**Hand-over after the visit: crop-spraying octocopter, 10 litres**

The customer is a consumer brand that sells to smallholders through farm shops and has its products made under contract. Its buyers spray small, uneven plots where a tractor can't go. They want an electric eight-rotor spraying drone that one person can take out of a van, open and fill.

**Work**
- Carries 10 litres (10 kg) and sprays it all in one flight.
- Hovers 9 minutes in still air with a full tank.
- Sprays a strip at least 4 m wide from 1.5 m above the crop, and holds its height over uneven ground.
- If one motor stops with a full tank, it must still land under control.

**Size and mass**
- Folded, propellers on: 950 x 950 mm and 650 mm high, the bay in the van. No tools to fold or open it.
- Open, propellers turning: within a 2.3 m circle, the landing mat.
- 13.8 kg with battery and empty tank. Take-off below 25 kg, where the flying rules change.

**Handling and surroundings**
- Touches down at 0.5 m/s on hard, slippery ground with a full tank.
- Nozzles brush tall crop: 10 N sideways at a tip.
- Dust, sun, pesticide mist, and a rinse with a garden hose each evening.

**Must fit**
- The brand's field chargers: 44.4 V nominal lithium packs.
- Peak power 6,400 W.

**Volume and maker**
- 10,000 a year.
- The contract maker moulds plastics and works light metal. It has no composites shop, so carbon-fibre parts can't be made there, and its largest press is 250 t.

---

**What the loads come to**

I expect 14.7 kg empty, so 24.7 kg or 242 N at take-off. Hover is 242 / 8 = 30 N a rotor.

The stopped motor sets the peak. Seven rotors must balance in roll, pitch and yaw. At 50 N a rotor they can: the dead rotor's two neighbours and the two at right angles to it give 50 N, the opposite one 41 N and the last two 21 N, 283 N in all. So each rotor is designed for 50 N, and each pair of arms for 100 N.

**Eight rotors that fold into a van**

1. *Four fixed booms, each with a fork and two folding arms.* Eight straight arms hinged 150 mm from the centre would be 600 mm long. Folded a quarter turn, their pods would reach √(150² + 600²) + 40 = 658 mm from the centre, at least 1.2 m across. With forks 380 mm out, the folding arms are only 425 mm long. They lie along the square's sides and pass each other, one folded 103°, the other 82°. The folded square is about 850 mm.

2. *A sleeve carries the bending; the hinge pin only guides.* Thrust puts 50 N x 403 mm = 20 N m on the fold. A pin and latch would have to take this on a barrel 20 mm high, where 0.1 mm of play lets the motor move 2 mm. Instead, fork and arm each end in a half shell. A sleeve screws over both and draws them together on a 6° cone, which takes up the play. A sprung pawl in 24 notches stops it from backing off. Rubber washers at the pin hold a folded arm by friction.

3. *Aluminium 6061-T6 tubes and decks.* Carbon would save about 1 kg, but the maker can't work it. Steel of equal stiffness and mass would leave the boom a 0.5 mm wall, which dents in handling.
   - Boom, 38 x 1.5: 100 N x 561 mm = 56 N m at the clamp's mouth; 56,100 / 1,510 mm³ = 37 MPa.
   - Arm, 25 x 1.2: 50 N x 354 mm = 17.7 N m; 17,700 / 510 mm³ = 35 MPa.
   - Yield is 240 MPa. With fork and decks taken as rigid, a motor rises 1.7 mm from the arm and 2.0 mm from the boom.

**Lift from one small pack**

4. *533 mm propellers, driven directly.* Motors stand 574 mm apart, which leaves 41 mm between tips. Hover takes about 0.7 N m at 3,900 rpm: 8 x 0.7 x 408 rad/s = 2.3 kW at the shafts, an estimated 69 A. Nine minutes use 10.4 of the pack's 12 Ah. A 460 mm propeller needs about 16 % more power, which would empty the pack.

5. *A 6010 outrunner, 130 rpm per volt.* It is rated 0.9 N m, with a 1.2 N m peak. Full thrust needs 1.2 N m at 5,000 rpm and about 43.6 V, so it is for correction and emergencies. Two 688 bearings carry the shaft. Thrust passes from the bell to the shaft's collar, then through a clip to the lower bearing.

6. *Blades of glass-filled nylon that swing on 5 mm shoulder screws.* They fold along the arms, and spinning throws them straight. At full thrust a root pulls an estimated 990 N; 990 / (14.8 x 6.4) = 10 MPa across the eye.

**Ten kilos of liquid between the legs**

7. *One blown HDPE tank between the landing legs, with the battery on its roof.* Two plugs on the left legs reach 24 mm into sockets. A saddle on the right legs carries the filler neck, and one screw keeps the tank there. The filler leans 25° outward, so the tank fills with the battery in place. The pack slides out at the nose after half a turn of two latches.

8. *Nozzles under the four side motors.* Their rods stand 1.31 m apart across the flight path. A separate spray bar that wide would need its own folds. Four 110-01 tips give 0.38 l/min each at 2.8 bar: 10 / 1.52 = 6.6 minutes. Two diaphragm pumps feed the front and rear pairs.

9. *Legs of 18 x 1 tube, leaning 16°.* I estimate 270 N a leg at touch-down. On a slippery floor that is 270 x 124 mm = 33.5 N m; 33,500 / 215 mm³ = 156 MPa.

**Wires, hoses and spray mist**

10. Motor leads run inside booms and arms, with slack in the boom for the fold. Each has a 30 A fuse and plugs at both ends. A silicone gasket seals each pod and carries the controller's heat to the motor's base. The body breathes through foam filters, so its boards need a protective coating, which isn't in the model yet. Bare, the belly grille and the nose inlets would let a straight jet wet the filters, so a hood is glued over each. Their slots are 2 mm wide in a 2.2 mm wall: a jet has to go in 1.1 mm for every 1 mm across, and past a hood's edge it can go in at most 1.0 mm. Hoses run outside, under the arms, and enter the nozzle rods through a slot. The radar's plug is too thick for the pumps' 24 V sockets.

**Bought:** motor stators and magnets, bearings, pumps, nozzles, radar scanner, radio, satellite receiver, camera, cells, connectors and fasteners.

**Making 10,000 a year**

- Forks, hinges, pods, collars and mounts: moulded PA6-GF30, with draft. Seats that need a close fit on a tube are drilled afterwards.
- Tubes: sawn, drilled in jigs where they have holes, then anodised. Booms and arms are countersunk where wires leave.
- Decks: stamped from 3 mm sheet, at an estimated 175 t, within the 250 t press.
- Boom clamps: one extruded profile, sawn; two identical halves hold a boom.
- Motor base and bell: die-cast, each with its critical seats turned in one chucking.
- Shells and their two hoods: moulded PC-ABS. Metal sleeves take the preload of frame and gear screws.

**Assembly and service**

1. Fit the power board and radio to the lower deck; clamp in the booms, each on a dowel.
2. Fit the upper deck with its flight controller.
3. Add forks, then arms, pods, motor modules and propellers.
4. Close the shells, with their hoods already glued on; fit the gear mounts and left gear.
5. Hang the tank with its pumps on the left plugs, bring the right gear up under the filler neck, and screw it fast.
6. Fit cap, nozzles and battery.

A motor and its controller come off as one unit with four screws and two plugs. The strainer is also the drain plug.

**Check against the brief**

The model that follows has aluminium tubes and decks; the buyer's answer on carbon holds up its release.

- 10 litres: to be tested. The tank's outside is about 11 litres before radii and its 2 mm wall are taken off. The filler neck's crown lies 15 mm below the roof inside, which traps about 0.9 litre of air. That leaves about 10 litres with the neck brimful, so the roof needs a vent or the neck a higher joint.
- Tank sprayed in one flight: to be tested; 6.6 minutes from the nozzle rating.
- 9 minutes' hover: to be tested; 10.4 of 12 Ah. At the 86 A allowed for wind it is 8.4 minutes.
- 4 m strip: to be tested in the downwash. The fans alone give 1.31 + 2 x 1.5 x tan 55° = 5.6 m.
- Height over the crop: to be tested with the radar.
- Landing with one motor stopped: to be tested; 283 N against 242 N on a fresh pack. A sagging pack gives less, so the flight controller lands a full craft while seven rotors can still carry and steer it; that voltage has to be measured, and may shorten the hover.
- Folded size: met by the rigid parts, about 850 x 850 x 588 mm; how far the hoses' slack stands out is to be tested. No tools: met. One person lifting it out, opening and filling it: to be tried, at about 14.7 kg empty.
- Open circle: met, 1,500 + 533 = 2,033 mm.
- 13.8 kg empty: **missed**, about 14.7 kg. Aluminium tubes and decks weigh 2.4 kg of it. May they be bought in carbon, for about 13.7 kg, still to be weighed, at a higher price, or will the buyer take 14.7 kg?
- Take-off below 25 kg: to be weighed; 24.7 kg leaves little.
- Touch-down at 0.5 m/s: to be tested. Legs would yield from about 0.75 m/s.
- 10 N at a nozzle: to be tested; up to about 90 N on one holder screw.
- Dust, mist and rinsing: to be tested. The hoods stop straight jets at the belly grille and the nose inlets; splashes, and the body's cooling with the hoods on, have to be tested.
- Sun: not shown. Shells, tank and nylon parts need UV-stabilised grades, which the model doesn't name yet, and then a weathering test.
- 44.4 V: met, twelve cells in series. Whether the pack's plug and signal pins fit the brand's chargers is open; the buyer has to name their connector.
- 6,400 W: met by a limit. Without it, the motors' peak of 144 A x 44.4 V takes all of it, and the pumps add 70 W, 6,464 W in all. So the flight controller holds the motors to 6,200 W together, which costs about 2 % of full thrust; 6,200 + 70 for the pumps + about 20 for radar and electronics = 6,290 W. Seven rotors at their peak take 5,600 W, so a landing with one motor stopped loses nothing by it. The pack's whole draw is still to be measured.
- 10,000 a year and the maker's limits: met by the processes above, except that the press loads of the decks and the moulded shells are still to be tested. A shell's 536 cm² leaves 250 t / 536 = 0.47 t/cm², and PC-ABS can need 0.4 to 0.8. Its mould filling must be worked out first; if it needs more, the shell has to be divided.
- Other weak spots: frame strength rests on hand sums, and wet, warm blades may twist unstably near 6,900 rpm. Either could bring it down on someone: before it flies, a frame as wet and warm must be loaded until it breaks, well above 100 N a pair of arms. The speed controllers hold the rotors to 5,000 rpm, and wet, warm blades must first stand a fifth more behind a guard.

design.py (build123d, millimetres) builds the pieces and their assembly, and ends with product, the parts list, where each made piece names the folder of its shop programs. Its other words: bodies: what moves as one, the first standing still; joins: how the copies of a body hold; joints: a tree, each at 0 in the pose drawn; stops: copies that meet at the end of a range; followers: pushed along until they touch; cables: drawn only; order: each copy with the way it comes from, and how far; show: about six seconds of the product at work; limbs: a latch, tab or flap that bends as part of its piece; carries: the load of its use; yearly: how many are made in a year; spec: the ratings, loads, sizes and flows of such a product; drives: what moves each axis; tools: tool points with their payload; balances: it walks, flies, swims or balances. Part 1 of 4:

FILE: design.py
"""Crop-spraying octocopter, 10 litres: x to its right, y to its nose, the skids on z = 0."""
import math
from collections import defaultdict

from build123d import *


# Airframe
WHEELBASE, ARM_Z, FORK_ANGLE, ROTOR_ANGLE = 1500, 518, 42.5, 22.5
FORK_R = WHEELBASE / 2 * math.sin(math.radians(FORK_ANGLE - ROTOR_ANGLE)) / math.sin(math.radians(FORK_ANGLE))
ARM_L = WHEELBASE / 2 * math.sin(math.radians(ROTOR_ANGLE)) / math.sin(math.radians(FORK_ANGLE))
DIAGONALS = (45, 135, 225, 315)
BOOM_D, BOOM_WALL, BOOM_FROM, BOOM_SHORT = 38, 1.5, 84, 28
ARM_D, ARM_WALL, ARM_FROM, ARM_SHORT = 25, 1.2, 24, 42
WIRE_CHAMFER = 0.4  # inside both ends of booms and arms, where the wires leave them
SEAT_PLAY, SEAT_DRAFT, DRILL_STOCK = 0.1, 0.55, 0.5  # moulded seats for tubes
COLLAR_WALL, COLLAR_L, SLIT, EAR_OUT, EAR_HALF, BOLTED_HALF = 2.5, 22, 1.5, 5.5, 6.5, 7.5
PILOT, M3_FREE, M4_FREE = 2.4, 3.4, 4.2
CORNER_R = 1  # inside corners of the mouldings
GATE_POCKET_D, GATE_SINK = 4.4, 0.6  # room for the gate's vestige on the piece opposite

# Centre body, z from the arms' plane
BODY_QUARTER = [(118, 82), (66, 134), (53, 116)]
SHELL_WALL, SHELL_DRAFT, NOSE_Y = 2.2, 2, 116
ROOF = [(0, 0), (0.85, 24), (3.5, 27.5), (20, 33)]  # (set back, height)
HULL = [(0, 0), (1.7, -49), (4.2, -52)]
FLOOR_Z, BELLY_X, BELLY_Y = -32, 52, 50
SCOOP_X, SCOOP_FROM, SCOOP_SLOPE = 46, 60, 11
GROMMET_D, GROMMET_R = 42, 141.5
GRILLE_Y = -84
GRILLE = [(4 * k - 26, GRILLE_Y) for k in range(14)]
INLETS, INLET_Z, FILTER = [(12 * k - 24, 7 + 4 * row) for k in range(5) for row in range(3)], 10.5, (64, 13, 5)
HOOD_WALL, BELLY_HOOD_GAP, NOSE_HOOD_GAP = 1.8, 7, 5  # the hoods keep straight jets out of grille and inlets
CAMERA_Z, CAMERA_EYES, CAMERA_SCREW = -15, [(0, 13), (-15, 9), (15, 9)], 26  # (x, diameter)
SOCKETS, SOCKET_Y, SOCKET_D = {"right pump": 33, "left pump": -33, "radar": -9}, -104, 10
PUMP_NOSE, RADAR_NOSE = 6, 7.6  # the 12 V radar's plug is too thick for a 24 V socket
BELLY_SCREWS, TAIL_DIMPLES = [(28, -62), (-28, -62)], [(-40, -42), (-34, -42)]
LEAD_HOLES, DATA_HOLE, LEAD_HOLE_D, CABLE_HOLE_D = [(9, 89), (-9, 89)], (-23, 89), 10, 8.3
SHELL_SLEEVE, MOUNT_SLEEVE = 6, 4.5  # metal takes the preload of the screws that pass through plastic

# Centre frame
DECK_Z, DECK_T, HEAD_FREE = 21, 3, 6.4
LOWER_DECK = [(113, 77), (68, 122), (58, 110), (36, 110), (33, 83)]
UPPER_DECK = [(113, 77), (68, 122), (36, 70)]
LOWER_WINDOWS = [(56, 72, -26, 26), (-72, -56, -26, 26)]
UPPER_WINDOWS = [(-20, 20, 40, 60), (-20, 20, -60, -40), (46, 70, -30, 30), (-70, -46, -30, 30)]
CLAMP_FROM, CLAMP_TO, CLAMP_BOLTS, CLAMP_TAPS, CLAMP_Y, CLAMP_THREAD, CLAMP_GAP = 88, 132, (102, 118), (93, 127), 23, 12, 0.3
BOOM_DOWEL, DOWEL_D, DOWEL_L, CLAMP_WALL = 110, 3, 5, 1.8
GEAR_POST, ROOF_POSTS = (106, 42.5), [(105, 20), (-105, 20)]
NOSE_POSTS, NOSE_POST_L, POST_THREAD = [(42, 104), (-42, 104)], 35, 12
POWER_OUTLINE = [(56, 44), (22, 78), (-22, 78), (-56, 44), (-56, -44), (-22, -78), (22, -78), (56, -44)]
POWER_SCREWS, POWER_POST, POWER_T = [(50, 0), (-50, 0), (0, 70), *BELLY_SCREWS], 8, 2
TERMINALS, TERMINAL_HALF, TERMINAL_H, LUG_T, LUG_L = [(x, 52) for x, _ in LEAD_HOLES], (5, 6.5), 7, 1.5, 17
TERMINAL_PINS = [[(x + 2.54 * (i - 1.5), y + 2.54 * (j - 2)) for i in range(4) for j in range(5)] for x, y in TERMINALS]
FEED_R, FEED_SIDE, FEED_PITCH, FEED_PLUG_L = 52, 8, 5, 22  # XT30 plugs
POWER_PLUGS = {"right pump": (12.5, -77), "left pump": (-12.5, -77), "radar": (0, -77), "avionics": (-40, 0), "battery": (-20, 64)}
CONTROL_W, CONTROL_SCREW, DAMPER_L, BOARD_T = 76, 33, 8, 1.6
CONTROL_PLUGS = {"supply": (-31, 0), "radio": (31, 0), "camera": (0, -31), "receiver": (0, 31)}
COMMAND_PLUGS = [(31, -16), (16, -31), (-16, -31), (-31, -16), (-31, 16), (-16, 31), (16, 31), (31, 16)]

# Fork and fold, x from the fork's centre
FORK_D, FORK_L, FORK_TOP, FORK_PLATE_T = 43, 68, 22, 3
FORK_BOLTS, FORK_SCREWS, FORK_PIP = (-58, -38), [(-18, 0), (-48, 13), (-48, -13)], 3.5
FORK_PILOTS, FORK_PILOT = [FORK_SCREWS[0], (0, 0)], (6, 2)  # they locate the plates
FORK_GATE = FORK_PILOTS[1]  # on the solid pilot
SMA_D, SMA_HOLE, SMA_SEAT, SMA_L, SMA_NUT = 6.35, 6.5, 17.8, 14, 2  # SMA bulkhead jack, 1/4-36 UNS
SPIGOT_D, SHOULDER, SPIGOT_TO, ROOT_TO = 30, 22, 66, 70.5
CONE_FROM, CONE_ANGLE, SLEEVE_LIP = 56, 6, 41  # the sleeve seats on this cone, 1.5 before its lip would
NOTCHES, NOTCH_R, NOTCH_DEPTH, NOTCH_FLANK, NOTCH_L = 24, 20.6, 0.9, 50, 9
PAWL_ROOT, PAWL_TIP, PAWL_Y, PAWL_T, PAWL_HALF, PAWL_LIFT = 25.5, 41.5, 21, 1.4, 4, 0.6  # about 0.2 N m clicks it over a notch
PAWL_TOOTH, PAWL_TIP_T = 36, 1  # the finger tapers from its root to its tooth
FOLD_WASHER_T, FOLD_GAP = 2, 1.6  # squeezed rubber, about 1 N m of friction in each fold
WIRE_WAY = (14.4, 6, 14, 22)  # x, y, width and height
PIVOT, BARREL_D, BARREL_HALF, FOLD, OUTER_FOLD = (20, 21.5), 10, 10, 102.6, 82  # a fold ends where the pod's lens meets the next boom
SLEEVE_FROM, SLEEVE_L, SLEEVE_TRAVEL, SLEEVE_BORE, SLEEVE_TAIL = 31, 45, 36, 30.3, 25.4
LOCK_PITCH, LOCK_DEPTH, LOCK_TIP, LOCK_START, LOCK_RELIEF = 4, 1, 1.1, 2, (12, 19)  # thread
UNLOCK = 360 * SLEEVE_TRAVEL / LOCK_PITCH
STOP_L, EYE_OUT = 10, 17
STOP_AT = SLEEVE_FROM + SLEEVE_L + SLEEVE_TRAVEL + STOP_L / 2

# Motor pod and propeller, z from the arm's axis
POD_D, POD_LOW, POD_TOP, POD_WALL, NECK_D, NECK_L = 80, -17, 16, 2.2, 30, 76
POD_CLAMPS, POD_EAR_Z, POD_PIN, POD_PIN_Z = (-70, -58), -18.5, -66, 18
LAMP_W, LAMP_H, LAMP_Z = 38, 9, 6
MOTOR_SCREWS, WELL_Z = [(15, 15), (-15, 15), (-15, -15), (15, -15)], 10  # four M3 on 30 x 30
FOOT_D, FOOT_HOLE, FOOT_Z, FOOT_SPIGOT = 7, 7.6, 12.4, 5  # the motor's feet pass through the board and stand in the pod
ESC_D, ESC_Z, ESC_FEED, ESC_PLUG, PHASE_Y = 70, 15, 23.5, (-16.4, 0), 19.4
ESC_PHASES, PHASE_SLOT, FEED_POCKET = [(x, PHASE_Y) for x in (-6, 0, 6)], (18, 6), (13, 7.5)
FAN_VANES = 10  # they draw cooling air in through the ribbed ring
GASKET_T, GASKET_BEAD, GASKET_GROMMET = 1.2, 76.4, 5.5  # squeezed to 1, and into the pod's mouth
RING_D, RING_BORE, RING_FLOOR_D, RING_BAND, RING_TOP, RING_RIBS = 78, 67.6, 66.8, 22.5, 26, 30
BEARING_BORE, BEARING_D, BEARING_SEAT, BEARING_W, BEARING_Z = 8, 16, 15.99, 5, (19, 39)  # 688
BALL_CIRCLE, BALL_D = 12, 2
TOWER_D, TOWER_TOP, STATOR_D, STATOR_Z, STATOR_H = 22, 45.2, 60, 31, 10
TOWER_MOUTH, TOWER_WAIST, WAIST_Z = 14.9, 13.6, 31.5  # cored from both ends; the waist is the shoulder between the bearings
BELL_D, BELL_LOW, BELL_TOP, BELL_PAD, MAGNET_D, MAGNET_TOP = 70, 26.8, 48.5, 52.5, 66.5, 42
SHAFT_LOW, SHAFT_TOP, SHAFT_PRESS, CLIP_GROOVE, CLIP_T, CLIP_ROOM = 16.6, 55.3, 8.03, 6, 0.7, 19.1  # 8.03 h6 in the bell's 8 H7; DIN 6799
SHAFT_JOURNAL = 7.995  # 8 g6: the inner rings slide under the preload washer
SHAFT_COLLAR_D, SHAFT_COLLAR, BELL_NOSE = 10.4, (51.3, 52.3), 44.3  # the rotor's thrust bears on this collar
PRELOAD_WASHER = (8.2, 10.6, BELL_NOSE - BEARING_Z[1] - BEARING_W, 0.25, 2)  # two waves, 0.75 free, 11 N on the bearings; it springs back from flat
PROP_D, BLADE_PIVOT, HUB_SCREW, HUB_W, HUB_PLATE_T, HUB_T = 533, 25, 10.5, 20, 3, 5.6
ROOT_D, ROOT_T, BLADE_SWING, HUB_SINK = 20, 6.4, 93, 2.6
WASHER_T, BLADE_PIN, BLADE_THREAD = 1, 5, 5
WAVE_WASHER_OD, WAVE_WASHER_ID, WAVE_WASHER_T, WAVE_WASHER_HIGH = 14, 8.2, 0.15, 0.6  # 1.08 free, 25 N on the blade's root
HUB_GAP = ROOT_T + 2 * WASHER_T + WAVE_WASHER_HIGH
BLADE = [  # (from the pivot, leading edge, trailing edge, twist, thickness, edge land, hollow of the underside)
    (10, 10, -10, 0, ROOT_T, ROOT_T, 0), (16, 11, -13, 5, 6, 4.2, 0.1), (23, 13, -19, 11, 5.4, 2.2, 0.6), (32, 17, -28, 16, 4.8, 1.3, 1.4),
    (43, 19, -33, 18, 4.4, 1, 1.9), (58, 19, -32, 17.5, 4.1, 1, 1.9), (78, 18, -29, 15.5, 3.8, 1, 1.7), (108, 16, -25, 12, 3.3, 0.9, 1.4),
    (143, 14, -21, 9.5, 2.8, 0.9, 1.3), (178, 12, -17, 8, 2.4, 0.9, 1), (213, 10, -13.5, 7, 1.9, 0.9, 0.9), (PROP_D / 2 - BLADE_PIVOT, 7, -10.5, 6, 1.3, 0.9, 0.6)]

# Landing gear, heights along the leg from the skid
SKID_X, SKID_Z, SKID_D, SKID_L, SKID_CAP_L, LEAN = 238, 14, 20, 456, 40, 16
LEG_D, LEG_Y, LEG_FROM, LEG_TO, LEG_PIN, LEG_WALL = 18, 58, 11, 485, 462, 1
BEAM_D, BEAM_SEAT, BEAMS, TEE_L = 14, 11.5, (56, 213), 30
SKID_TEE_L, SKID_TEE_BOLT = 42, (15.5, 14.5)
MOUNT_FROM, MOUNT_T, HOSE_CLIP_T = 450, 4.4, (388, 436)
TIES_T, TIED_CABLE = (412, 290), (-8, 8)  # the radar's cable on the left rear leg
PORT_T, PORT_OUT, PORT_W, PORT_H = 414, 76, 30, 15
PORT_FLOOR, PORT_MOUTH, PLUG_END, POLE_X, POLE_D, DATA_PINS = 17, 31, 46, 7.5, 7, [(0, 2.5), (0, -2.5)]
RADAR_Z, RADAR_D, RADAR_BASE_L, RADOME_L, RADAR_SCREW, RADAR_PLATE_T, RADAR_COLLAR = 150, 110, 46, 100, 16, 4, 44
RADAR_GATE = 10  # from the middle of the base

# Spray system
TANK_TOP, TANK_BELT, TANK_LOW, TANK_Y, TANK_R, TANK_WALL, TANK_GAP, TANK_DRAFT = 388, 262, 172, 133, 16, 2, 19, 1.5
SUMP_Y, SUMP_HALF, OUTLET_D, TRAY = -75, 32, 25, 5
TRAY_BEADS, TANK_DIMPLES = (22, -22), [(88, -97), (-88, -97)]
OUTLET_BARB, OUTLET_LOW, STRAINER_D, STRAINER_THREAD, STRAINER_PITCH, STRAINER_SEAL = (28, -17.5), -30, 20, 7, 1.5, (2, 1.6)  # seal: free, squeezed
BARB_L, UNION_D, UNION_L = 9, 10, 4  # M10 x 1 behind each barb
PLUG_IN, LEVEL_Z, LEVEL_D = 24, 225, 12  # the level sensor reports the last litre
SPOUT_T, SPOUT_D, SPOUT_L, SPOUT_BEND, SPOUT_NECK, CAP_TILT, SADDLE_SCREW, SADDLE_DROP = 331, 84, 37, 46, 40, 25, 13.5, 26
CAP_D, CAP_BORE, CAP_LOW, CAP_FLOOR, CAP_TOP = 100, 84.9, -24, 2.3, 5
CAP_PITCH, CAP_DEPTH, CAP_TIP, CAP_START, CAP_RELIEF = 5, 2.2, 1.5, -20, (-6.5, 1.9)  # thread
CAP_CHAMFER = 1.6  # at both ends of the thread, down to its root
VALVE_STEM, CAP_VENTS, VENT_D = 2.5, [(3.8, 0), (-3.8, 0)], 1.2
INSERT_D, INSERT_FLANGE, TANK_SOCKET_D, CAP_SEAL = 8, 1, 23, (74, 88, 3)
PUMP_Z, PUMP_OUT, PUMP_FOOT, PUMP_SCREW = 305, 46, 22, (24, 27)
PUMP_INLET, PUMP_OUTLET = (62, -24, 7.5), (80, -20, PUMP_OUT)
BRACKET_SCREWS, BRACKET_T = [(58, 22), (-58, 22), (0, -12)], 3
TEE_Y, TEE_SEATS, TEE_D, TEE_ARM = -39, (17, 30), 9, 24
TEE_BRANCH = 18
COVER_X, COVER_L, COVER_WALL, COVER_DRAFT, COVER_SCREW = 90, 92, 2, 1.5, (22, 9)
COVER_CABLE, COVER_NOTCH_D, COVER_NOTCH_LEAN = (68.8, 53.5, 6), 8, 4
HOSE_D, ROD_D, ROD_IN, ROD_L, ROD_SLOT, HOLDER_T = 8, 16, 38, 210, (-72, 46, 10), 3  # slot: middle, length, width
ROD_KEY, NOZZLE_SCREW, NOZZLE_BARB = 6, 9, 31  # a key clocks the rod, a screw the nozzle
HOLDER_SCREWS, HOLDER_TAIL, HOLDER_HEEL = [(-26, 13), (-26, -13)], 12, -POD_LOW - NECK_D / 2 - SEAT_PLAY
BATTERY_W, BATTERY_L, BATTERY_H, BATTERY_BASE_T, BATTERY_WALL = 151, 195, 70, 3, 2
CLIP_X, CLIP_Y, CLIP_LIP, CLIP_PEG, CLIP_PLAY = 66, 118, 2.5, 12, 0.5
LATCH_X, LATCH_Y, LATCH_R, LATCH_T, LATCH_TURN, LATCH_PIN, LATCH_SHOULDER = 87, 97, 19, 3, 25, 8, 4
LATCH_HUB = (12.6, 0.4)  # it stands on the tank's boss, and keeps the wave washer pressed at any height of the pack
LEDGE = TRAY + INSERT_FLANGE + LATCH_SHOULDER - WAVE_WASHER_HIGH - LATCH_T
LEADS, DATA_LEAD, LEAD_Z, HANDLE_W, HANDLE_OUT, HANDLE_Z = (-24, -52), -38, 28, 90, 27, (54, 64)
CELL_T = 10.6

CUT, KEEP = Mode.SUBTRACT, Mode.INTERSECT
X, Y, Z = Vector(1, 0, 0), Vector(0, 1, 0), Vector(0, 0, 1)
SIDES = (1, -1)


def tan(angle):
    return math.tan(math.radians(angle))


def spot(place, *point):
    """A point given in a place's own coordinates."""
    return (place * Pos(*point)).position


def heading(place, way):
    """A direction given in a place's own coordinates."""
    return spot(place, *way) - place.position


def diagonal(angle, out, aside):
    """The x and y of a point beside one of the four fixed tubes."""
    return tuple(spot(Rot(0, 0, angle), out, aside, 0))[:2]


BODY = Pos(0, 0, ARM_Z)
GEAR = {1: Pos(SKID_X, 0, SKID_Z) * Rot(0, -LEAN, 0)}
GEAR[-1] = Rot(0, 0, 180) * GEAR[1]
MOUNT_FACE = GEAR[1].inverse() * BODY * Pos(0, 0, FLOOR_Z)
SPOUT = GEAR[1] * Pos(-TANK_GAP, 0, SPOUT_T) * Rot(0, 90, 0)
SPOUT_TURN = 90 - CAP_TILT - LEAN
FILLER = SPOUT * Pos(-SPOUT_BEND, 0, SPOUT_L) * Rot(0, -SPOUT_TURN, 0) * Pos(SPOUT_BEND, 0, SPOUT_NECK)
PLUG_FACE = TANK_GAP + LEG_Y * tan(TANK_DRAFT)
PUMPS = Pos(0, -TANK_Y - INSERT_FLANGE, PUMP_Z) * Rot(90, 0, 0)
SLEEVE = Pos(SLEEVE_FROM, 0, 0) * Rot(0, 90, 0) * Rot(0, 0, 90)
RADAR_DROP = spot(GEAR[1], 0, 0, BEAMS[1]).Z - RADAR_Z
CLIP_INSERTS = [Pos(s * CLIP_X, -CLIP_Y, TANK_TOP - TRAY) * Rot(0, 0, 90) for s in SIDES]
CLIP_PEGS = [place * Pos(CLIP_PEG, 0, 0) for place in CLIP_INSERTS]
LATCH_INSERTS = [Pos(s * LATCH_X, LATCH_Y, TANK_TOP) * Rot(0, 0, 90 + s * (90 + LATCH_TURN)) for s in SIDES]
REAR_SLOPE = math.degrees(math.atan2(TANK_Y + SUMP_Y - SUMP_HALF, TANK_BELT - TANK_LOW))
LEVEL = Pos(0, (TANK_BELT - LEVEL_Z) * tan(REAR_SLOPE) - TANK_Y, LEVEL_Z) * Rot(90 + REAR_SLOPE, 0, 0)
PUMP_INSERTS = [PUMPS * Pos(x, y, -INSERT_FLANGE) for x, y in BRACKET_SCREWS]
SADDLE_INSERT = GEAR[1] * Pos(SADDLE_SCREW, 0, SPOUT_T - SPOUT_D / 2) * Rot(180, 0, 0)
TANK_INSERTS = LATCH_INSERTS + CLIP_INSERTS + PUMP_INSERTS + [SADDLE_INSERT]
TANK_SOCKETS = [GEAR[-1] * Pos(-PLUG_FACE, s * LEG_Y, SPOUT_T) * Rot(0, 90, 0) for s in SIDES]
LOWER_BOLTS, UPPER_BOLTS = ([diagonal(a, r, s * CLAMP_Y) for a in DIAGONALS for r in CLAMP_BOLTS] for s in SIDES)
INNER_SCREWS, HULL_SCREWS = ([diagonal(a, r, s * CLAMP_Y) for a, s in zip(DIAGONALS, SIDES * 2)] for r in CLAMP_TAPS)
MOUNT_SCREWS = [GEAR_POST] + [diagonal(DIAGONALS[0], r, -CLAMP_Y) for r in CLAMP_TAPS]
GEAR_SCREWS = [(a * x, b * y) for x, y in MOUNT_SCREWS for a in SIDES for b in SIDES]
DECK_SCREWS = INNER_SCREWS + HULL_SCREWS + GEAR_SCREWS + ROOF_POSTS
ROOF_SCREWS = [(*p, DECK_Z + DECK_T) for p in HULL_SCREWS[2:] + ROOF_POSTS] + [(*p, NOSE_POST_L - DECK_Z) for p in NOSE_POSTS]
CONTROL_SCREWS = [(a * CONTROL_SCREW, b * CONTROL_SCREW) for a in SIDES for b in SIDES]
RADAR_SCREWS = [(a * RADAR_SCREW, b * RADAR_SCREW) for a in SIDES for b in SIDES]


# Features

def box(x0, x1, y0, y1):
    return [(x0, y0), (x1, y0), (x1, y1), (x0, y1)]


def halved(half):
    """An outline from its half above the x axis."""
    return half + [(x, -y) for x, y in half[::-1] if y]


def quartered(quarter):
    return halved(quarter + [(-x, y) for x, y in quarter[::-1]])


def inset(points, by):
    """An anticlockwise outline with every side moved inward."""
    corners = [Vector(*p) for p in points]
    normals = [Z.cross(b - a).normalized() for a, b in zip(corners, corners[1:] + corners[:1])]
    return [tuple(p + (m + n) * (by / (1 + m.dot(n))))[:2] for p, m, n in zip(corners, normals[-1:] + normals, normals)]


def sketch(points, r=0, plane=Plane.XY):
    with BuildSketch(plane) as outline:
        Polygon(*points, align=None)
        if r:
            fillet(outline.vertices(), r)
    return outline.sketch


def tiers(points, levels, r=0, plane=Plane.XY, mode=Mode.ADD):
    """An outline lofted through (set back, height) levels."""
    return loft([sketch(inset(points, back), r, plane.offset(z)) for back, z in levels], ruled=True, mode=mode)


def pad(points, z0, z1, r=0, draft=0, plane=Plane.XY, mode=Mode.ADD):
    """An outline extruded from z0 to z1, narrowing by its draft."""
    if draft:
        return tiers(points, [(0, z0), (abs(z1 - z0) * tan(draft), z1)], r, plane, mode)
    return extrude(sketch(points, r, plane.offset(z0)), z1 - z0, dir=plane.z_dir, mode=mode)


def parted_pad(points, low, high, r=0, mode=Mode.ADD):
    """A pad with one degree of draft to each side of the parting plane z = 0."""
    return tiers(points, [(-low * tan(1), low), (0, 0), (high * tan(1), high)], r, mode=mode)


def turned(profile, at=(0, 0, 0), way=Z, mode=Mode.ADD):
    """A (radius, height) profile revolved about an axis, at one point or at each of a list."""
    across = Plane((0, 0, 0), z_dir=way).x_dir
    planes = [Plane(p, x_dir=across, z_dir=across.cross(way)) for p in (at if isinstance(at, list) else [at])]
    add([Solid.revolve(sketch(profile, plane=plane).face(), 360, Axis(plane.origin, way)) for plane in planes], mode=mode)


def boss(at, way, d, length, draft=0, mode=Mode.ADD):
    turned([(0, 0), (d / 2, 0), (d / 2 - length * tan(draft), length), (0, length)], at, way, mode)


def bore(at, way, d, length, draft=0):
    boss(at, way, d, length, draft, CUT)


def gate_pocket(at, way):
    bore(at, way, GATE_POCKET_D, GATE_SINK, 30)


def inside_corners(body, where):
    """The edges at which two faces meet in a sharp hollow corner, chosen by `where` their middle lies."""
    faces = defaultdict(list)
    for face in body.faces():
        for edge in face.edges().filter_by(lambda edge: edge.length > 0.01 and where(edge @ 0.5)):
            faces[edge].append(face)

    def hollow(edge):
        m, n = (face.normal_at(edge @ 0.5) for face in faces[edge])
        return m.get_angle(n) > 30 and body.solid().is_inside(edge @ 0.5 + (m - n) * 0.05)

    return ShapeList(edge for edge, pair in faces.items() if len(pair) == 2 and hollow(edge))


def level(*heights):
    return lambda p: any(abs(p.Z - z) < 0.01 for z in heights)


def drilled(at, way, d, depth):
    """A hole that ends in the drill's point."""
    turned([(0, 0), (d / 2, 0), (d / 2, depth), (0, depth + d / 2 * tan(31))], at, way, CUT)


def holes(points, d, z0, z1):
    with BuildSketch(Plane.XY.offset(z0)) as circles:
        with Locations(*points):
            Circle(d / 2)
    extrude(circles.sketch, z1 - z0, mode=CUT)


def oblong(length, width, plane):
    with BuildSketch(plane) as outline:
        SlotOverall(length, width)
    return outline.sketch


def hexagon(flats, z0, z1, at=(0, 0), mode=Mode.ADD):
    with BuildSketch(Plane((*at, z0))) as outline:
        RegularPolygon(flats / 2, 6, major_radius=False)
    extrude(outline.sketch, z1 - z0, mode=mode)


def seat(floor, way, d, length, draft=SEAT_DRAFT, mode=CUT):
    """A moulded seat for a tube, from its floor out to a lead-in at its mouth."""
    r = (d + SEAT_PLAY) / 2
    mouth = r + length * tan(draft)
    turned([(0, 0), (r, 0), (mouth, length - 0.4), (mouth + 0.4, length), (0, length)], floor, way, mode)


def collar(d, length=COLLAR_L, place=Pos(), screws=(0,), half=EAR_HALF):
    """The ring of a slit collar along y, with its ears toward -x."""
    boss(spot(place, 0, -length / 2, 0), heading(place, Y), d + 2 * COLLAR_WALL, length)
    ears = box(-d / 2 - EAR_OUT - 4, -d / 4, min(screws) - 4, max(screws) + 4)
    parted_pad([tuple(spot(place, x, y, 0))[:2] for x, y in ears], -half, half, 3)


def open_collar(d, length=COLLAR_L, place=Pos(), screws=(0,), lower=PILOT, reach=11, stock=0):
    """Its seat, its slit and the holes of the screws that draw it shut."""
    for s in SIDES:
        seat(place.position, heading(place, Y * s), d - stock, length / 2)
        pad(box(-d / 2 - reach, 0, -SLIT / 2, SLIT / 2), 0, s * length / 2, 0, -SEAT_DRAFT, Plane(place * Rot(90, 0, 0)), CUT)
    points = [tuple(spot(place, -d / 2 - EAR_OUT, y, 0))[:2] for y in screws]
    holes(points, M3_FREE, 0, 12)
    holes(points, lower, -12, 0)


def thread_turn(d, depth, tip, pitch, start):
    """One right-handed turn of a 60 degree ridge that stands on the diameter d."""
    crest, foot = d / 2 + depth, d / 2 - 0.3
    base = tip / 2 + (crest - foot) * tan(30)
    section = Face(Wire.make_polygon([(foot, 0, start - base), (crest, 0, start - tip / 2), (crest, 0, start + tip / 2), (foot, 0, start + base)]))
    return Solid.sweep(section, Wire([Edge.make_helix(pitch, pitch, d / 2, (0, 0, start))]), is_frenet=True)


def cushion(faces, r, wall=0):
    """The body behind (point, normal) faces with all edges rounded, or the room inside its wall."""
    with BuildPart() as body:
        Box(1000, 1000, 1000)
        for point, normal in faces:
            split(bisect_by=Plane(point, z_dir=normal).offset(-r), keep=Keep.BOTTOM)
    return body.solid().offset_3d([], r - wall, kind=Kind.ARC)


def paired(point, normal):
    """A face and its mirror image across x = 0."""
    (x, y, z), (a, b, c) = point, normal
    return [((s * x, y, z), (s * a, b, c)) for s in SIDES]


def tube(d, wall, z0, z1):
    turned(box(d / 2 - wall, d / 2, z0, z1))


def wired_tube(d, wall, z0, z1):
    """A tube whose bore is countersunk at both ends."""
    tube(d, wall, z0, z1)
    for z, way in ((z0, Z), (z1, -Z)):
        bore((0, 0, z), way, d - 2 * (wall - WIRE_CHAMFER), wall, 45)


# Centre body

def shell_levels(profile, wall):
    """The levels of a shell's side, `wall` further in."""
    up = math.copysign(1, profile[-1][1])
    section = inset([(-back, z * up) for back, z in profile] + [(-60, profile[-1][1] * up), (-60, 0)], wall)
    return [(wall, 0)] + [(-x, z * up) for x, z in section[1:len(profile)]]


def roof_body(wall=0):
    with BuildPart() as body:
        tiers(quartered(BODY_QUARTER), shell_levels(ROOF, wall), 4 - wall / 2)
        scoop = Plane(Pos(0, SCOOP_FROM, ROOF[-1][1]) * Rot(90 - SCOOP_SLOPE, 0, 0))
        pad(inset([(-SCOOP_X, 0), (SCOOP_X, 0), (SCOOP_X + 30, 20), (-SCOOP_X - 30, 20)], -wall), 30, -90, plane=scoop, mode=CUT)
    return body.part


def hull_body(wall=0):
    with BuildPart() as step:
        pad(box(-150, 150, -150, 150), -60, FLOOR_Z + wall)
        belly = box(-BELLY_X, BELLY_X, -170, BELLY_Y)
        tiers(belly, [(wall - 5 * tan(SHELL_DRAFT), FLOOR_Z + 5), (wall + 17 * tan(SHELL_DRAFT), FLOOR_Z - 17 + 0.4 * wall), (wall + 12, FLOOR_Z - 29 + 0.4 * wall)], 12 - wall, mode=CUT)
    with BuildPart() as body:
        tiers(quartered(BODY_QUARTER), shell_levels(HULL, wall), 4 - wall / 2)
        add(step.part, mode=CUT)
    return body.part


def boom_ways():
    for angle in DIAGONALS:
        bore((*diagonal(angle, 134, 0), 0), heading(Rot(0, 0, angle), X), GROMMET_D, 12)


def make_upper_shell():
    with BuildPart() as shell:
        add(roof_body())
        add(roof_body(SHELL_WALL), mode=CUT)
        with BuildPart():
            boss(ROOF_SCREWS, Z, 10, 14, -1)
            add(roof_body(SHELL_WALL / 2), mode=KEEP)
        turned([(0, 0), (M3_FREE / 2, 0), (M3_FREE / 2, 2), (3.2, 2), (3.45, 16), (0, 16)], ROOF_SCREWS, mode=CUT)
        pad(inset(quartered(BODY_QUARTER), 1.1), 0, 2.2, 3.45, mode=CUT)  # rebate for the lower shell's lip
        boom_ways()
        with BuildSketch(Plane.XZ.offset(-NOSE_Y)):
            with Locations(*INLETS):
                Rectangle(10, 2)
        extrude(amount=4, mode=CUT)
    return shell.part


def make_lower_shell():
    with BuildPart() as shell:
        add(hull_body())
        add(hull_body(SHELL_WALL), mode=CUT)
        with BuildPart():  # lip
            pad(inset(quartered(BODY_QUARTER), 1.25), 0, 2, 3.4)
            pad(inset(quartered(BODY_QUARTER), SHELL_WALL - 0.05), 0, 2, 2.9, mode=CUT)
        belly, deck = HULL[-1][1], -DECK_Z - DECK_T
        boss([(x, y, FLOOR_Z + 1) for x, y in HULL_SCREWS + GEAR_SCREWS], Z, SHELL_SLEEVE + 3.4, deck - FLOOR_Z - 1, 1)
        bore([(x, y, FLOOR_Z) for x, y in HULL_SCREWS + GEAR_SCREWS], Z, SHELL_SLEEVE - 0.08, 10)
        boss([(x, y, belly + 1) for x, y in BELLY_SCREWS], Z, 11.6, deck - belly - 1, 0.7)
        bore([(x, y, belly) for x, y in BELLY_SCREWS], Z, 8, deck - belly - 2, 0.7)
        holes(BELLY_SCREWS, M3_FREE, deck - 2, deck)
        fillet(inside_corners(shell, level(FLOOR_Z, FLOOR_Z + SHELL_WALL, belly + SHELL_WALL)), SHELL_WALL / 2)
        floor = shell.faces().filter_by(lambda face: level(FLOOR_Z)(face.center())).sort_by(SortBy.AREA)[-1]
        rim = floor.outer_wire().edges().filter_by(lambda edge: abs((edge @ 0.5).X) > BELLY_X + 1.3 or (edge @ 0.5).Y > BELLY_Y + 5)
        fillet(rim, 1.5 * SHELL_WALL)
        boom_ways()
        with BuildSketch(Plane.XY.offset(belly)):
            with Locations(*GRILLE):
                Rectangle(2, 22)
        extrude(amount=SHELL_WALL, mode=CUT)
        holes(LEAD_HOLES, LEAD_HOLE_D, FLOOR_Z - 1, FLOOR_Z + 3)
        holes([DATA_HOLE], CABLE_HOLE_D, FLOOR_Z - 1, FLOOR_Z + 3)
        for x, d in CAMERA_EYES + [(s * CAMERA_SCREW, 3) for s in SIDES]:
            bore((x, NOSE_Y - 5, CAMERA_Z), Y, d + 0.6, 8)
        holes([(x, SOCKET_Y) for x in SOCKETS.values()], SOCKET_D + 0.3, belly - 1, belly + 3)
        bore([(x, -NOSE_Y, z) for x, z in TAIL_DIMPLES], Y, 2.4, 2.3)
    return shell.part


def hood(outline, room, gap):
    """A cap for a shell's outside, open where its room runs past its outline."""
    with BuildPart() as cap:
        pad(outline, 0, gap + HOOD_WALL, 1, 1)
        pad(room, 0, gap, 0, 1, mode=CUT)
        fillet(inside_corners(cap, lambda p: p.Z > 0.1), CORNER_R)
    return cap.part


def make_belly_hood():
    """Open at both ends, across the grille's slots."""
    return hood(box(-35, 35, -13, 13), box(-40, 40, HOOD_WALL - 13, 13 - HOOD_WALL), BELLY_HOOD_GAP)


def make_nose_hood():
    """Open only at the bottom, which is toward y."""
    return hood(box(-33, 33, -6.5 - HOOD_WALL, 10), box(HOOD_WALL - 33, 33 - HOOD_WALL, -6.5, 15), NOSE_HOOD_GAP)


def make_boom_grommet():
    with BuildPart() as grommet:
        r = BOOM_D / 2 - 0.4
        turned([(r, -5), (GROMMET_D / 2 - 0.1, -5), (GROMMET_D / 2, 0), (23, 0), (22.8, 2), (21, 3), (r, 3)])
    return grommet.part


def make_lower_deck():
    with BuildPart() as deck:
        pad(quartered(LOWER_DECK), 0, DECK_T, 4)
        holes(DECK_SCREWS + NOSE_POSTS + POWER_SCREWS, M3_FREE, 0, DECK_T)
        holes(LOWER_BOLTS, HEAD_FREE, 0, DECK_T)
        for window in LOWER_WINDOWS:
            pad(box(*window), 0, DECK_T, 5, mode=CUT)
    return deck.part


def make_upper_deck():
    with BuildPart() as deck:
        pad(quartered(UPPER_DECK), 0, DECK_T, 4)
        holes(DECK_SCREWS + CONTROL_SCREWS, M3_FREE, 0, DECK_T)
        holes(UPPER_BOLTS, HEAD_FREE, 0, DECK_T)  # it lifts off while the booms stay clamped
        for window in UPPER_WINDOWS:
            pad(box(*window), 0, DECK_T, 5, mode=CUT)
    return deck.part


def clamp_section():
    with BuildSketch(Plane.YZ) as section:
        Circle(BOOM_D / 2 + CLAMP_WALL)
        with GridLocations(2 * CLAMP_Y, 0, 2, 1):
            RectangleRounded(7, 2 * DECK_Z, 0.5)
        fillet(section.vertices().filter_by(lambda v: 5 < v.Y < 10), 1.5)
        Circle(BOOM_D / 2, mode=CUT)
        with Locations((0, CLAMP_GAP)):
            Rectangle(60, 30, align=(Align.CENTER, Align.MIN), mode=KEEP)
    return section.sketch


def make_boom_clamp():
    taps = [(r, s * CLAMP_Y) for r in CLAMP_TAPS for s in SIDES]
    with BuildPart() as clamp:
        extrude(Pos(CLAMP_FROM, 0, 0) * clamp_section(), CLAMP_TO - CLAMP_FROM, dir=X)
        holes([(r, -CLAMP_Y) for r in CLAMP_BOLTS], M3_FREE, 0, DECK_Z)
        holes([(r, CLAMP_Y) for r in CLAMP_BOLTS] + taps, 2.5, 0, DECK_Z)
        holes([(r, CLAMP_Y) for r in CLAMP_BOLTS], 3, 0, CLAMP_GAP + CLAMP_THREAD)
        holes(taps, 3, DECK_Z - CLAMP_THREAD, DECK_Z)
        holes([(BOOM_DOWEL, 0)], DOWEL_D, 0, DECK_Z)
    return clamp.part


def make_power_board():
    with BuildPart() as board:
        pad(POWER_OUTLINE, 0, POWER_T)
        holes(POWER_SCREWS, 3.2, 0, POWER_T)
        for pins in TERMINAL_PINS:
            holes(pins, 1.5, 0, POWER_T)
    return board.part


def make_flight_controller():
    with BuildPart() as board:
        pad(quartered([(CONTROL_W / 2, CONTROL_W / 2)]), 0, BOARD_T)
        holes(CONTROL_SCREWS, 3.2, 0, BOARD_T)
    return board.part


def make_air_filter():
    with BuildPart() as foam:
        pad(quartered([(FILTER[0] / 2, FILTER[1] / 2)]), 0, FILTER[2], 2)
    return foam.part


def make_receiver():
    with BuildPart() as unit:
        pad(box(-20, 20, -20, 20), 0, 2.2, 3)
        pad(box(-12.5, 12.5, -12.5, 12.5), 2.2, 6.2, 2)
    return unit.part


def make_radio():
    with BuildPart() as unit:
        pad(box(-24, 24, -32, 32), 0, 11, 3)
        for x in range(-18, 19, 6):
            pad(box(x - 0.75, x + 0.75, -28, 28), 11, 16)
    return unit.part


def make_camera():
    with BuildPart() as unit:
        pad(box(-30, 30, -9, 9), -13, 0, 3)
        for x, d in CAMERA_EYES:
            turned([(0, 0), (d / 2, 0), (d / 2, 4), (d / 2 - 1, 4), (d / 4, 5), (0, 5.3)], (x, 0, 0))
        holes([(s * CAMERA_SCREW, 0) for s in SIDES], 3, -8, 0)
    return unit.part


def make_panel_socket(nose):
    with BuildPart() as socket:
        turned([(0, -9), (SOCKET_D / 2, -9), (SOCKET_D / 2, 0), (6.5, 0), (6.5, 2), (nose / 2, 2), (nose / 2, -4), (0, -4)])
        pad(box(nose / 2 - 0.8, nose / 2 + 0.5, -0.6, 0.6), -4, 1.5)  # key
    return socket.part


def make_socket_nut():
    with BuildPart() as nut:
        turned(box(SOCKET_D / 2, 6.2, -5, -SHELL_WALL))
    return nut.part


def make_cable_plug(nose):
    with BuildPart() as plug:
        turned([(0, -4), (nose / 2, -4), (nose / 2, 2), (5.5, 2), (5.5, 9), (4.5, 10), (3, 18), (0, 18)])
        pad(box(nose / 2 - 0.9, nose / 2 + 0.5, -0.7, 0.7), -4, 2, mode=CUT)
    return plug.part


def make_power_terminal():
    with BuildPart() as terminal:
        pad(quartered([TERMINAL_HALF]), 0, TERMINAL_H)
        holes([(0, 0)], 4, 0, TERMINAL_H)
    return terminal.part


def make_cable_lug():
    with BuildPart() as lug:
        pad(box(-4.5, 4.5, -4.5, 9), 0, LUG_T, 3)
        boss((0, 7, 3.5), Y, 7, LUG_L - 7)
        holes([(0, 0)], 4.3, 0, LUG_T)
    return lug.part


def make_grommet(inner, d, wall):
    r, o = inner / 2, d / 2
    with BuildPart() as grommet:
        turned([(r, -1.5), (o + 1.4, -1.5), (o + 1.4, 0), (o, 0), (o, wall), (o + 1, wall), (o, wall + 1.5), (r, wall + 1.5)])
    return grommet.part


# Forks and folding arms

def make_boom():
    with BuildPart() as boom:
        wired_tube(BOOM_D, BOOM_WALL, BOOM_FROM - FORK_R, -BOOM_SHORT)
        for z in FORK_BOLTS:
            bore((-BOOM_D, 0, z), X, M4_FREE, 2 * BOOM_D)
        bore((0, 0, BOOM_DOWEL - FORK_R), X, DOWEL_D + 0.1, BOOM_D)
    return boom.part


def make_arm_tube():
    with BuildPart() as arm:
        wired_tube(ARM_D, ARM_WALL, ARM_FROM, ARM_L - ARM_SHORT)
        bore((0, 0, ARM_L + POD_PIN), -X, 3, ARM_D)
    return arm.part


def half_spigot(side, end):
    """One of the two threaded half shells that the sleeve's cone draws together."""
    r = SPIGOT_D / 2
    tip = r - (SPIGOT_TO - CONE_FROM) * tan(CONE_ANGLE)
    with BuildPart() as shell:
        turned([(0, SHOULDER), (r, SHOULDER), (r, CONE_FROM), (tip, SPIGOT_TO), (0, SPIGOT_TO)], way=X)
        for turn in range(2):
            add(SLEEVE * thread_turn(SPIGOT_D, LOCK_DEPTH, LOCK_TIP - 0.1, LOCK_PITCH, LOCK_START + turn * LOCK_PITCH))
        if end > SPIGOT_TO:
            boss((SPIGOT_TO, 0, 0), X, 2 * tip, end - SPIGOT_TO)
        pad(box(0, SPIGOT_TO + 0.3, *sorted((0, -20 * side))), -20, 20, mode=CUT)
    return shell.part


def fork_socket():
    with BuildPart() as room:
        seat((-BOOM_SHORT, 0, 0), -X, BOOM_D, FORK_L - BOOM_SHORT, mode=Mode.ADD)
        turned([(0, -BOOM_SHORT), (18.4, -BOOM_SHORT), (18, 6.5), (14.3, 12.8), (10, 16.4), (5, 18.6), (0, 19)], way=X)
    return room.part


def wire_way():
    x, y, width, height = WIRE_WAY
    with BuildPart() as core:
        pad(quartered([(height / 2, 3), (3.5, width / 2)]), y + 19, y, 0, 1.5, Plane((x, 0, 0), x_dir=Z, z_dir=Y))
    return core.part


def make_fork():
    with BuildPart() as spigot:
        add(half_spigot(-1, SPIGOT_TO))
        bore((SHOULDER, 0, 0), X, ARM_D + SEAT_PLAY, SPIGOT_TO)
        boss((10, 0, 0), X, SPIGOT_D, SHOULDER - 10)
    with BuildPart() as fork:
        with BuildSketch():
            Circle(FORK_D / 2)
            Rectangle(FORK_L, FORK_D, align=(Align.MAX, Align.CENTER))
            split(bisect_by=Plane.XZ)
        revolve(axis=Axis.X)
        for roll in (0, 180):
            add(Rot(roll, 0, 0) * Rot(0, 0, FORK_ANGLE) * spigot.part)
        for s in SIDES:
            pad(box(-FORK_L + 3, 5, -4, 4), s * 17, s * FORK_TOP, 3, 1)
            boss([(*at, s * FORK_TOP) for at in FORK_PILOTS], Z * s, *FORK_PILOT, 2)
            for x, y in FORK_SCREWS[1:]:
                boss((x, y, s * 12), Z * s, 7.4, FORK_TOP - 12, 1)
        add(fork_socket(), mode=CUT)
        for s in SIDES:
            add(Rot(90 - 90 * s, 0, 0) * wire_way(), mode=CUT)
        holes([(x, 0) for x in FORK_BOLTS], M4_FREE, -FORK_TOP, FORK_TOP)
        holes(FORK_SCREWS[:1], PILOT, 0, FORK_D)
        bore((*FORK_SCREWS[0], -SMA_SEAT), -Z, SMA_HOLE, 8, -SEAT_DRAFT)
        for s in SIDES:
            holes(FORK_SCREWS[1:], PILOT, s * 10, s * FORK_TOP)
    return fork.part


def fork_plate_body(screws):
    x, y = diagonal(FORK_ANGLE, *PIVOT)
    with BuildPart() as plate:
        pad(halved([(20, 7), (9, 20), (7, y + 7), (-6, y + 7), (-50, 19), (1 - FORK_L, 9)]), 0, FORK_PLATE_T, 5, 2)
        boss((7, 0, FORK_PLATE_T), Z, 20, 0.6, 20)
        for s in SIDES:
            boss((x, s * y, 0), -Z, BARREL_D, FORK_TOP - BARREL_HALF - FOLD_GAP, 1)
            rib = Plane((-21, s * 18, FORK_PLATE_T), x_dir=(30, s * 17, 0), z_dir=Z)
            extrude(oblong(36, 2, rib), 1)
        boss([(*at, FORK_PLATE_T) for at in screws], Z, 8.4, FORK_PIP, 8)
        bore([(*at, 0) for at in FORK_PILOTS], Z, FORK_PILOT[0] + 0.3, FORK_PILOT[1], 2)
        gate_pocket((*FORK_GATE, FORK_PILOT[1]), Z)
        holes(screws, 3.2, 0, FORK_PLATE_T + FORK_PIP)
        holes([(b, 0) for b in FORK_BOLTS] + [(x, y), (x, -y)], M4_FREE, -FORK_TOP, 6)
    return plate.part


def make_fork_plate():
    return fork_plate_body(FORK_SCREWS)


def make_antenna_plate():
    with BuildPart() as plate:
        add(fork_plate_body(FORK_SCREWS[1:]))
        holes(FORK_SCREWS[:1], SMA_HOLE, 0, FORK_PLATE_T)
    return plate.part


def make_fold_washer():
    with BuildPart() as washer:
        turned(box(M4_FREE / 2, BARREL_D / 2, 0, FOLD_WASHER_T))
    return washer.part


def pawl():
    """A tapered, springy finger whose tooth lies in a notch of the tightened sleeve; a ramp at its tip lets the sleeve's rim in."""
    crest = NOTCH_R - PAWL_LIFT
    half = (PAWL_Y - crest) * tan(NOTCH_FLANK) + 0.3
    stations = ((PIVOT[0] + 3, PAWL_T), (PAWL_ROOT + 2, PAWL_T), (PAWL_TOOTH, PAWL_TIP_T), (PAWL_TIP, PAWL_TIP_T))
    lean = PAWL_HALF * tan(SEAT_DRAFT)
    with BuildPart() as finger:
        pad(halved([(crest, 0.3), (PAWL_Y, half)]), PAWL_TOOTH, PAWL_TIP, plane=Plane.YZ)
        pad([(PAWL_TOOTH, PAWL_Y), (PAWL_TIP - 4, crest - 0.1), (PAWL_TIP - 2, crest - 0.1), (PAWL_TIP, PAWL_Y)], -PAWL_HALF, PAWL_HALF, mode=KEEP)
        loft([sketch(halved([(PAWL_Y - lean, 0), (PAWL_Y, PAWL_HALF), (PAWL_Y + t, PAWL_HALF), (PAWL_Y + t + lean, 0)]), 0, Plane.YZ.offset(x))
              for x, t in stations], ruled=True)
    return finger.part

def make_hinge_end():
    with BuildPart() as root:
        add(half_spigot(1, ROOT_TO))
        parted_pad([(SHOULDER + 0.4, 9), (29, 9), (29, 15), (24, 23), (20, 19), (SHOULDER + 0.4, 16)], -8, 8)
        turned([(0, -BARREL_HALF), (4.8, -BARREL_HALF), (BARREL_D / 2, 0), (4.8, BARREL_HALF), (0, BARREL_HALF)], (*PIVOT, 0))
        add(pawl())
        fillet(inside_corners(root, lambda p: abs(p.X - PAWL_ROOT) < 1 and abs(p.Y - PAWL_Y) < 0.1 and abs(p.Z) < PAWL_HALF), CORNER_R)
        bore((ARM_FROM, 0, 0), X, ARM_D + SEAT_PLAY, SPIGOT_TO + 0.3 - ARM_FROM)
        seat((SPIGOT_TO + 0.3, 0, 0), X, ARM_D, ROOT_TO - SPIGOT_TO - 0.3)
        bore((SHOULDER, 0, 0), X, ARM_D - 2 * ARM_WALL, 3)
        for s in SIDES:
            seat((*PIVOT, 0), Z * s, M4_FREE - SEAT_PLAY, BARREL_HALF, 0.7)
    return root.part


def sleeve_body():
    def ridge(*levels):
        return loft([sketch(box(17, r, -w, w), 0, Plane.XY.offset(z)) for r, w, z in levels], ruled=True, mode=Mode.PRIVATE)

    floor = NOTCH_R - NOTCH_DEPTH
    with BuildPart() as body:
        turned([(0, 0), (NOTCH_R + 0.1, 0), (NOTCH_R, NOTCH_L), (18.6, NOTCH_L + 2), (18.1, 36), (16.4, 43), (15.2, SLEEVE_L), (0, SLEEVE_L)])
        notch = pad(halved([(floor + 2, 0.3 + 2 * tan(NOTCH_FLANK)), (floor + 0.1, 0.3)])[::-1], 0, NOTCH_L + 2, 0, -0.7, mode=Mode.PRIVATE)
        with PolarLocations(0, NOTCHES):
            add(notch, mode=CUT)
        rib = ridge((20.3, 1.4, NOTCH_L - 1), (19.4, 1.2, 31), (17.8, 1, 35))
        with PolarLocations(0, 8, 180 / NOTCHES):
            add(rib)
        flute = ridge((19, 0.7, NOTCH_L), (18.5, 0.45, 33))
        for k in (1, 2, 3):
            with PolarLocations(0, 8, 180 / NOTCHES + 11.25 * k):
                add(flute)
    return body.part


def sleeve_bore():
    """(radius, depth) along the sleeve's inside: lead-in, plain bore, cone, lip."""
    r, cone = SLEEVE_BORE / 2, CONE_FROM - SLEEVE_FROM
    start, end = cone - (r - SPIGOT_D / 2) / tan(CONE_ANGLE), SPIGOT_TO - SLEEVE_FROM - 1
    narrow = r - (end - start) * tan(CONE_ANGLE)
    return [(r + 0.5, 0), (r, 0.5), (r, start), (narrow, end), (narrow, SLEEVE_LIP), (SLEEVE_TAIL / 2, SLEEVE_LIP), (SLEEVE_TAIL / 2, SLEEVE_L)]


def make_lock_sleeve():
    r = SLEEVE_BORE / 2
    with BuildPart() as sleeve:
        add(sleeve_body())
        turned([(0, 0), *sleeve_bore(), (0, SLEEVE_L)], mode=CUT)
        turned(box(0, r + LOCK_DEPTH + 0.1, *LOCK_RELIEF), mode=CUT)
        for turn in range(-1, 3):
            add(thread_turn(SLEEVE_BORE, LOCK_DEPTH, LOCK_TIP, LOCK_PITCH, LOCK_START + turn * LOCK_PITCH), mode=CUT)
    return sleeve.part


def eyed_collar(d):
    """A narrow collar whose ears end in an eye for a hose."""
    eye = -d / 2 - EYE_OUT
    with BuildPart() as clip:
        collar(d, STOP_L)
        boss((eye, -STOP_L / 2, 0), Y, HOSE_D + 5.5, STOP_L)
        parted_pad(box(eye, -d / 2 - EAR_OUT, -3, 3), -3, 3)
        open_collar(d, STOP_L, reach=EYE_OUT + 8)
        for s in SIDES:
            seat((eye, 0, 0), Y * s, HOSE_D + 0.9, STOP_L / 2)
    return clip.part


def make_stop_collar():
    return eyed_collar(ARM_D)


# Motor pods

def pod_moulding():
    r, floor = POD_D / 2, POD_LOW + POD_WALL
    with BuildPart() as pod:
        turned([(0, POD_LOW), (r - 0.5, POD_LOW), (r, 0), (r - 0.4, POD_TOP), (0, POD_TOP)])
        fillet(pod.edges().filter_by(GeomType.CIRCLE).sort_by(Axis.Z)[0], 5)
        boss((-NECK_L, 0, 0), X, NECK_D, NECK_L - 30)
        boss((-NECK_L, 0, 0), X, NECK_D + 1.2, 3)
        with BuildSketch(Plane.YZ.offset(-54)):
            Ellipse(NECK_D / 2 - 0.5, NECK_D / 2 - 1)
        with BuildSketch(Plane.YZ.offset(-31)):
            Ellipse(NECK_D / 2 + 4.5, NECK_D / 2 - 0.5)
        loft()
        fillet(inside_corners(pod, lambda p: math.hypot(p.X, p.Y) < r + 0.1), CORNER_R)
        for x in POD_CLAMPS:
            tiers(box(x - 4.6, x + 4.6, -EAR_HALF - 0.6, EAR_HALF + 0.6), [(0, -11), (0.2, POD_EAR_Z - 3.4), (1.4, POD_EAR_Z - 4.8)], 1)
        boss((POD_PIN, 0, 13), Z, 8, POD_PIN_Z - 13, 2)
        with BuildPart(mode=CUT) as room:
            turned([(0, floor), (r - 2.8, floor), (r - 2.3, POD_TOP), (0, POD_TOP)])
            fillet(room.edges().filter_by(GeomType.CIRCLE).sort_by(Axis.Z)[0], 3)
        for x, y in MOTOR_SCREWS:
            boss((x, y, floor), Z, 11.6, ESC_Z - BOARD_T - floor, 0.6)
            bore((x, y, POD_LOW), Z, 7.9, WELL_Z - POD_LOW, 0.6)
        holes(MOTOR_SCREWS, FOOT_SPIGOT + 0.3, WELL_Z, POD_TOP)
        holes(MOTOR_SCREWS, FOOT_D + 0.5, FOOT_Z, POD_TOP)
        holes([(0, 0)], 2, POD_LOW, floor)  # drain
        for x, y in HOLDER_SCREWS:
            boss((x, y, floor), Z, 6.4, 7, 1)
        fillet(inside_corners(pod, level(floor)), CORNER_R)
        holes(HOLDER_SCREWS, PILOT, POD_LOW, POD_LOW + 7.4)
        seat((-ARM_SHORT, 0, 0), -X, ARM_D - 0.9, NECK_L - ARM_SHORT)
        bore((-NECK_L, 0, 0), X, ARM_D + 1, 1, 45)
        bore((-ARM_SHORT, 0, 0), X, 23, 9, 1)
        pad(box(-NECK_L - 1, -50, -SLIT / 2, SLIT / 2), -11, -25, 0, -0.6, mode=CUT)
        holes([(POD_PIN, 0)], PILOT, 10, POD_PIN_Z)
        for x in POD_CLAMPS:
            turned([(0, -8), (PILOT / 2, -8), (PILOT / 2, 0), (M3_FREE / 2, 0), (M3_FREE / 2, EAR_HALF), (2.9, EAR_HALF), (2.9, 8), (0, 8)], (x, 0, POD_EAR_Z), Y, CUT)
        extrude(oblong(LAMP_W, LAMP_H, Plane((28, 0, LAMP_Z), x_dir=Y, z_dir=X)), 15, mode=CUT)
    return pod.part


def make_pod():
    with BuildPart() as pod:
        add(pod_moulding())
        drilled((-NECK_L, 0, 0), X, ARM_D, NECK_L - ARM_SHORT)
    return pod.part


def make_lamp_lens():
    r = POD_D / 2
    with BuildPart() as lens:
        for grow, inner, outer in ((3, r, r + 1.5), (-0.2, r - 1.4, r)):
            with BuildPart():
                extrude(oblong(LAMP_W + grow, LAMP_H + grow, Plane.XY), r + 5)
                turned(box(inner, outer, -10, 10), way=Y, mode=KEEP)
    return lens.part


def make_speed_controller():
    with BuildPart() as board:
        boss((0, 0, 0), Z, ESC_D, BOARD_T)
        holes(MOTOR_SCREWS, FOOT_HOLE, 0, BOARD_T)
    return board.part


def make_thermal_gasket():
    """The pod's lid seal: it covers the board, wraps its edge, and grips the motor's feet and the three phase wires."""
    r, bead, low = ESC_D / 2, GASKET_BEAD / 2, -BOARD_T - 1.2
    (length, width), (long, wide) = PHASE_SLOT, FEED_POCKET
    blister = Plane((ESC_FEED, 0, 0), x_dir=Y)
    with BuildPart() as gasket:
        turned([(0, 0), (r, 0), (r, -BOARD_T), (r - 0.6, -BOARD_T), (r, low), (bead - 1, low), (bead, -BOARD_T), (bead, 0), (bead - 1, GASKET_T), (0, GASKET_T)])
        extrude(oblong(length + 0.3, width + 0.3, Plane((0, -PHASE_Y, 0))), GASKET_GROMMET)
        extrude(oblong(long - 0.4, wide - 0.4, blister), 2.6)  # covers the supply socket's solder joints
        extrude(oblong(long - 2.8, wide - 2.8, blister), 1.5, mode=CUT)
        holes(MOTOR_SCREWS, FOOT_D - 0.2, 0, GASKET_T)
        holes([(x, -y) for x, y in ESC_PHASES], 3, 0, GASKET_GROMMET)
    return gasket.part


def motor_base_casting():
    r, floor = RING_D / 2, POD_TOP + 2
    with BuildPart() as base:
        turned([(TOWER_MOUTH / 2, CLIP_ROOM), (13.4, CLIP_ROOM), (13.8, POD_TOP), (RING_FLOOR_D / 2 - 0.1, POD_TOP), (RING_FLOOR_D / 2, floor),
                (16, floor), (15, CLIP_ROOM + 2), (13, CLIP_ROOM + 2), (12.2, CLIP_ROOM + 3), (11.8, STATOR_Z + 0.4), (11.35, TOWER_TOP + 0.4),
                (TOWER_MOUTH / 2, TOWER_TOP + 0.4), (TOWER_WAIST / 2, WAIST_Z)])
        turned([(RING_BORE / 2, RING_BAND), (r, RING_BAND), (r - 0.2, RING_BAND + 1.5), (r - 2.4, RING_TOP), (RING_BORE / 2 + 0.2, RING_TOP)])
        ribs = [Plane.XY.rotated((0, 0, (k + 0.5) * 360 / RING_RIBS)) for k in range(RING_RIBS)]  # the vents lie between them
        add([pad(box(32.8, r - 0.1, -1, 1), RING_BAND, POD_TOP, 0, 1.5, plane, Mode.PRIVATE) for plane in ribs])
        add([pad(box(31.8, RING_FLOOR_D / 2 + 0.2, -1.4, 1.4), floor, RING_BAND, 0, 1.5, plane, Mode.PRIVATE) for plane in ribs])
        foot, spigot = FOOT_D / 2, FOOT_SPIGOT / 2
        turned([(0, WELL_Z), (spigot - 0.1, WELL_Z), (spigot + 0.05, FOOT_Z), (foot, FOOT_Z), (foot + 0.2, POD_TOP + 1), (foot - 0.2, RING_BAND), (0, RING_BAND)],
               [(x, y, 0) for x, y in MOTOR_SCREWS])
        extrude(oblong(*PHASE_SLOT, Plane((0, -PHASE_Y, POD_TOP))), 2, mode=CUT)
        extrude(oblong(FEED_POCKET[0] + 3.6, FEED_POCKET[1] + 3.6, Plane((ESC_FEED, 0, floor), x_dir=Y)), 1.4)
        extrude(oblong(*FEED_POCKET, Plane((ESC_FEED, 0, POD_TOP), x_dir=Y)), 1.7, mode=CUT)  # clears the gasket's blister
    return base.part


def make_motor_base():
    with BuildPart() as base:
        add(motor_base_casting())
        turned([(TOWER_D / 2, STATOR_Z), (14, STATOR_Z), (14, 47), (0, 47), (0, TOWER_TOP), (TOWER_D / 2 - 0.4, TOWER_TOP), (TOWER_D / 2, TOWER_TOP - 0.4)], mode=CUT)
        r = BEARING_SEAT / 2  # N7 seats for two 688 bearings, one from each end
        for mouth, shoulder, inward in ((CLIP_ROOM, BEARING_Z[0] + BEARING_W, 1), (TOWER_TOP, BEARING_Z[1], -1)):
            turned([(0, mouth), (r + 0.4, mouth), (r, mouth + 0.4 * inward), (r, shoulder), (0, shoulder)], mode=CUT)
        holes(MOTOR_SCREWS, 3, WELL_Z, RING_BAND)
    return base.part


def bell_casting():
    r, nose = BELL_D / 2, BELL_NOSE - 0.3
    with BuildPart() as bell:
        turned([(0, nose), (6.1, nose), (7, BELL_TOP - 1.8), (30.5, BELL_TOP - 1.8), (32.2, BELL_TOP - 3.6), (32.9, BELL_LOW),
                (r, BELL_LOW), (r - 0.4, BELL_TOP - 3), (r - 1.6, BELL_TOP - 2.4), (r - 2, BELL_TOP - 1), (r - 3.4, BELL_TOP), (0, BELL_TOP)])
        boss((0, 0, BELL_TOP), Z, 14, BELL_PAD - BELL_TOP, 3)
        pad(box(-HUB_SCREW - 4, HUB_SCREW + 4, -3.8, 3.8), BELL_TOP, BELL_PAD, 3.2, 3)
        bore((0, 0, nose), Z, 7, BELL_PAD - nose, 2)
        bore((0, 0, SHAFT_COLLAR[0]), Z, SHAFT_COLLAR_D + 0.3, 2, -5)
        vane = pad(box(13, 28.5, -0.8, 0.8), BELL_TOP - 1.8, BELL_TOP - 4, 0, 3, mode=Mode.PRIVATE)
        with PolarLocations(0, FAN_VANES, 180 / FAN_VANES):
            add(vane)
    return bell.part


def make_motor_bell():
    r = MAGNET_D / 2
    with BuildPart() as bell:
        add(bell_casting())
        turned([(20, BELL_LOW), (r + 0.3, BELL_LOW), (r, BELL_LOW + 0.3), (r, MAGNET_TOP), (20, MAGNET_TOP)], mode=CUT)
        holes([(0, 0)], 16, MAGNET_TOP, BELL_NOSE)
        holes([(0, 0)], BEARING_BORE, MAGNET_TOP, BELL_PAD)
        holes([(s * HUB_SCREW, 0) for s in SIDES], 3, MAGNET_TOP, BELL_PAD)
    return bell.part
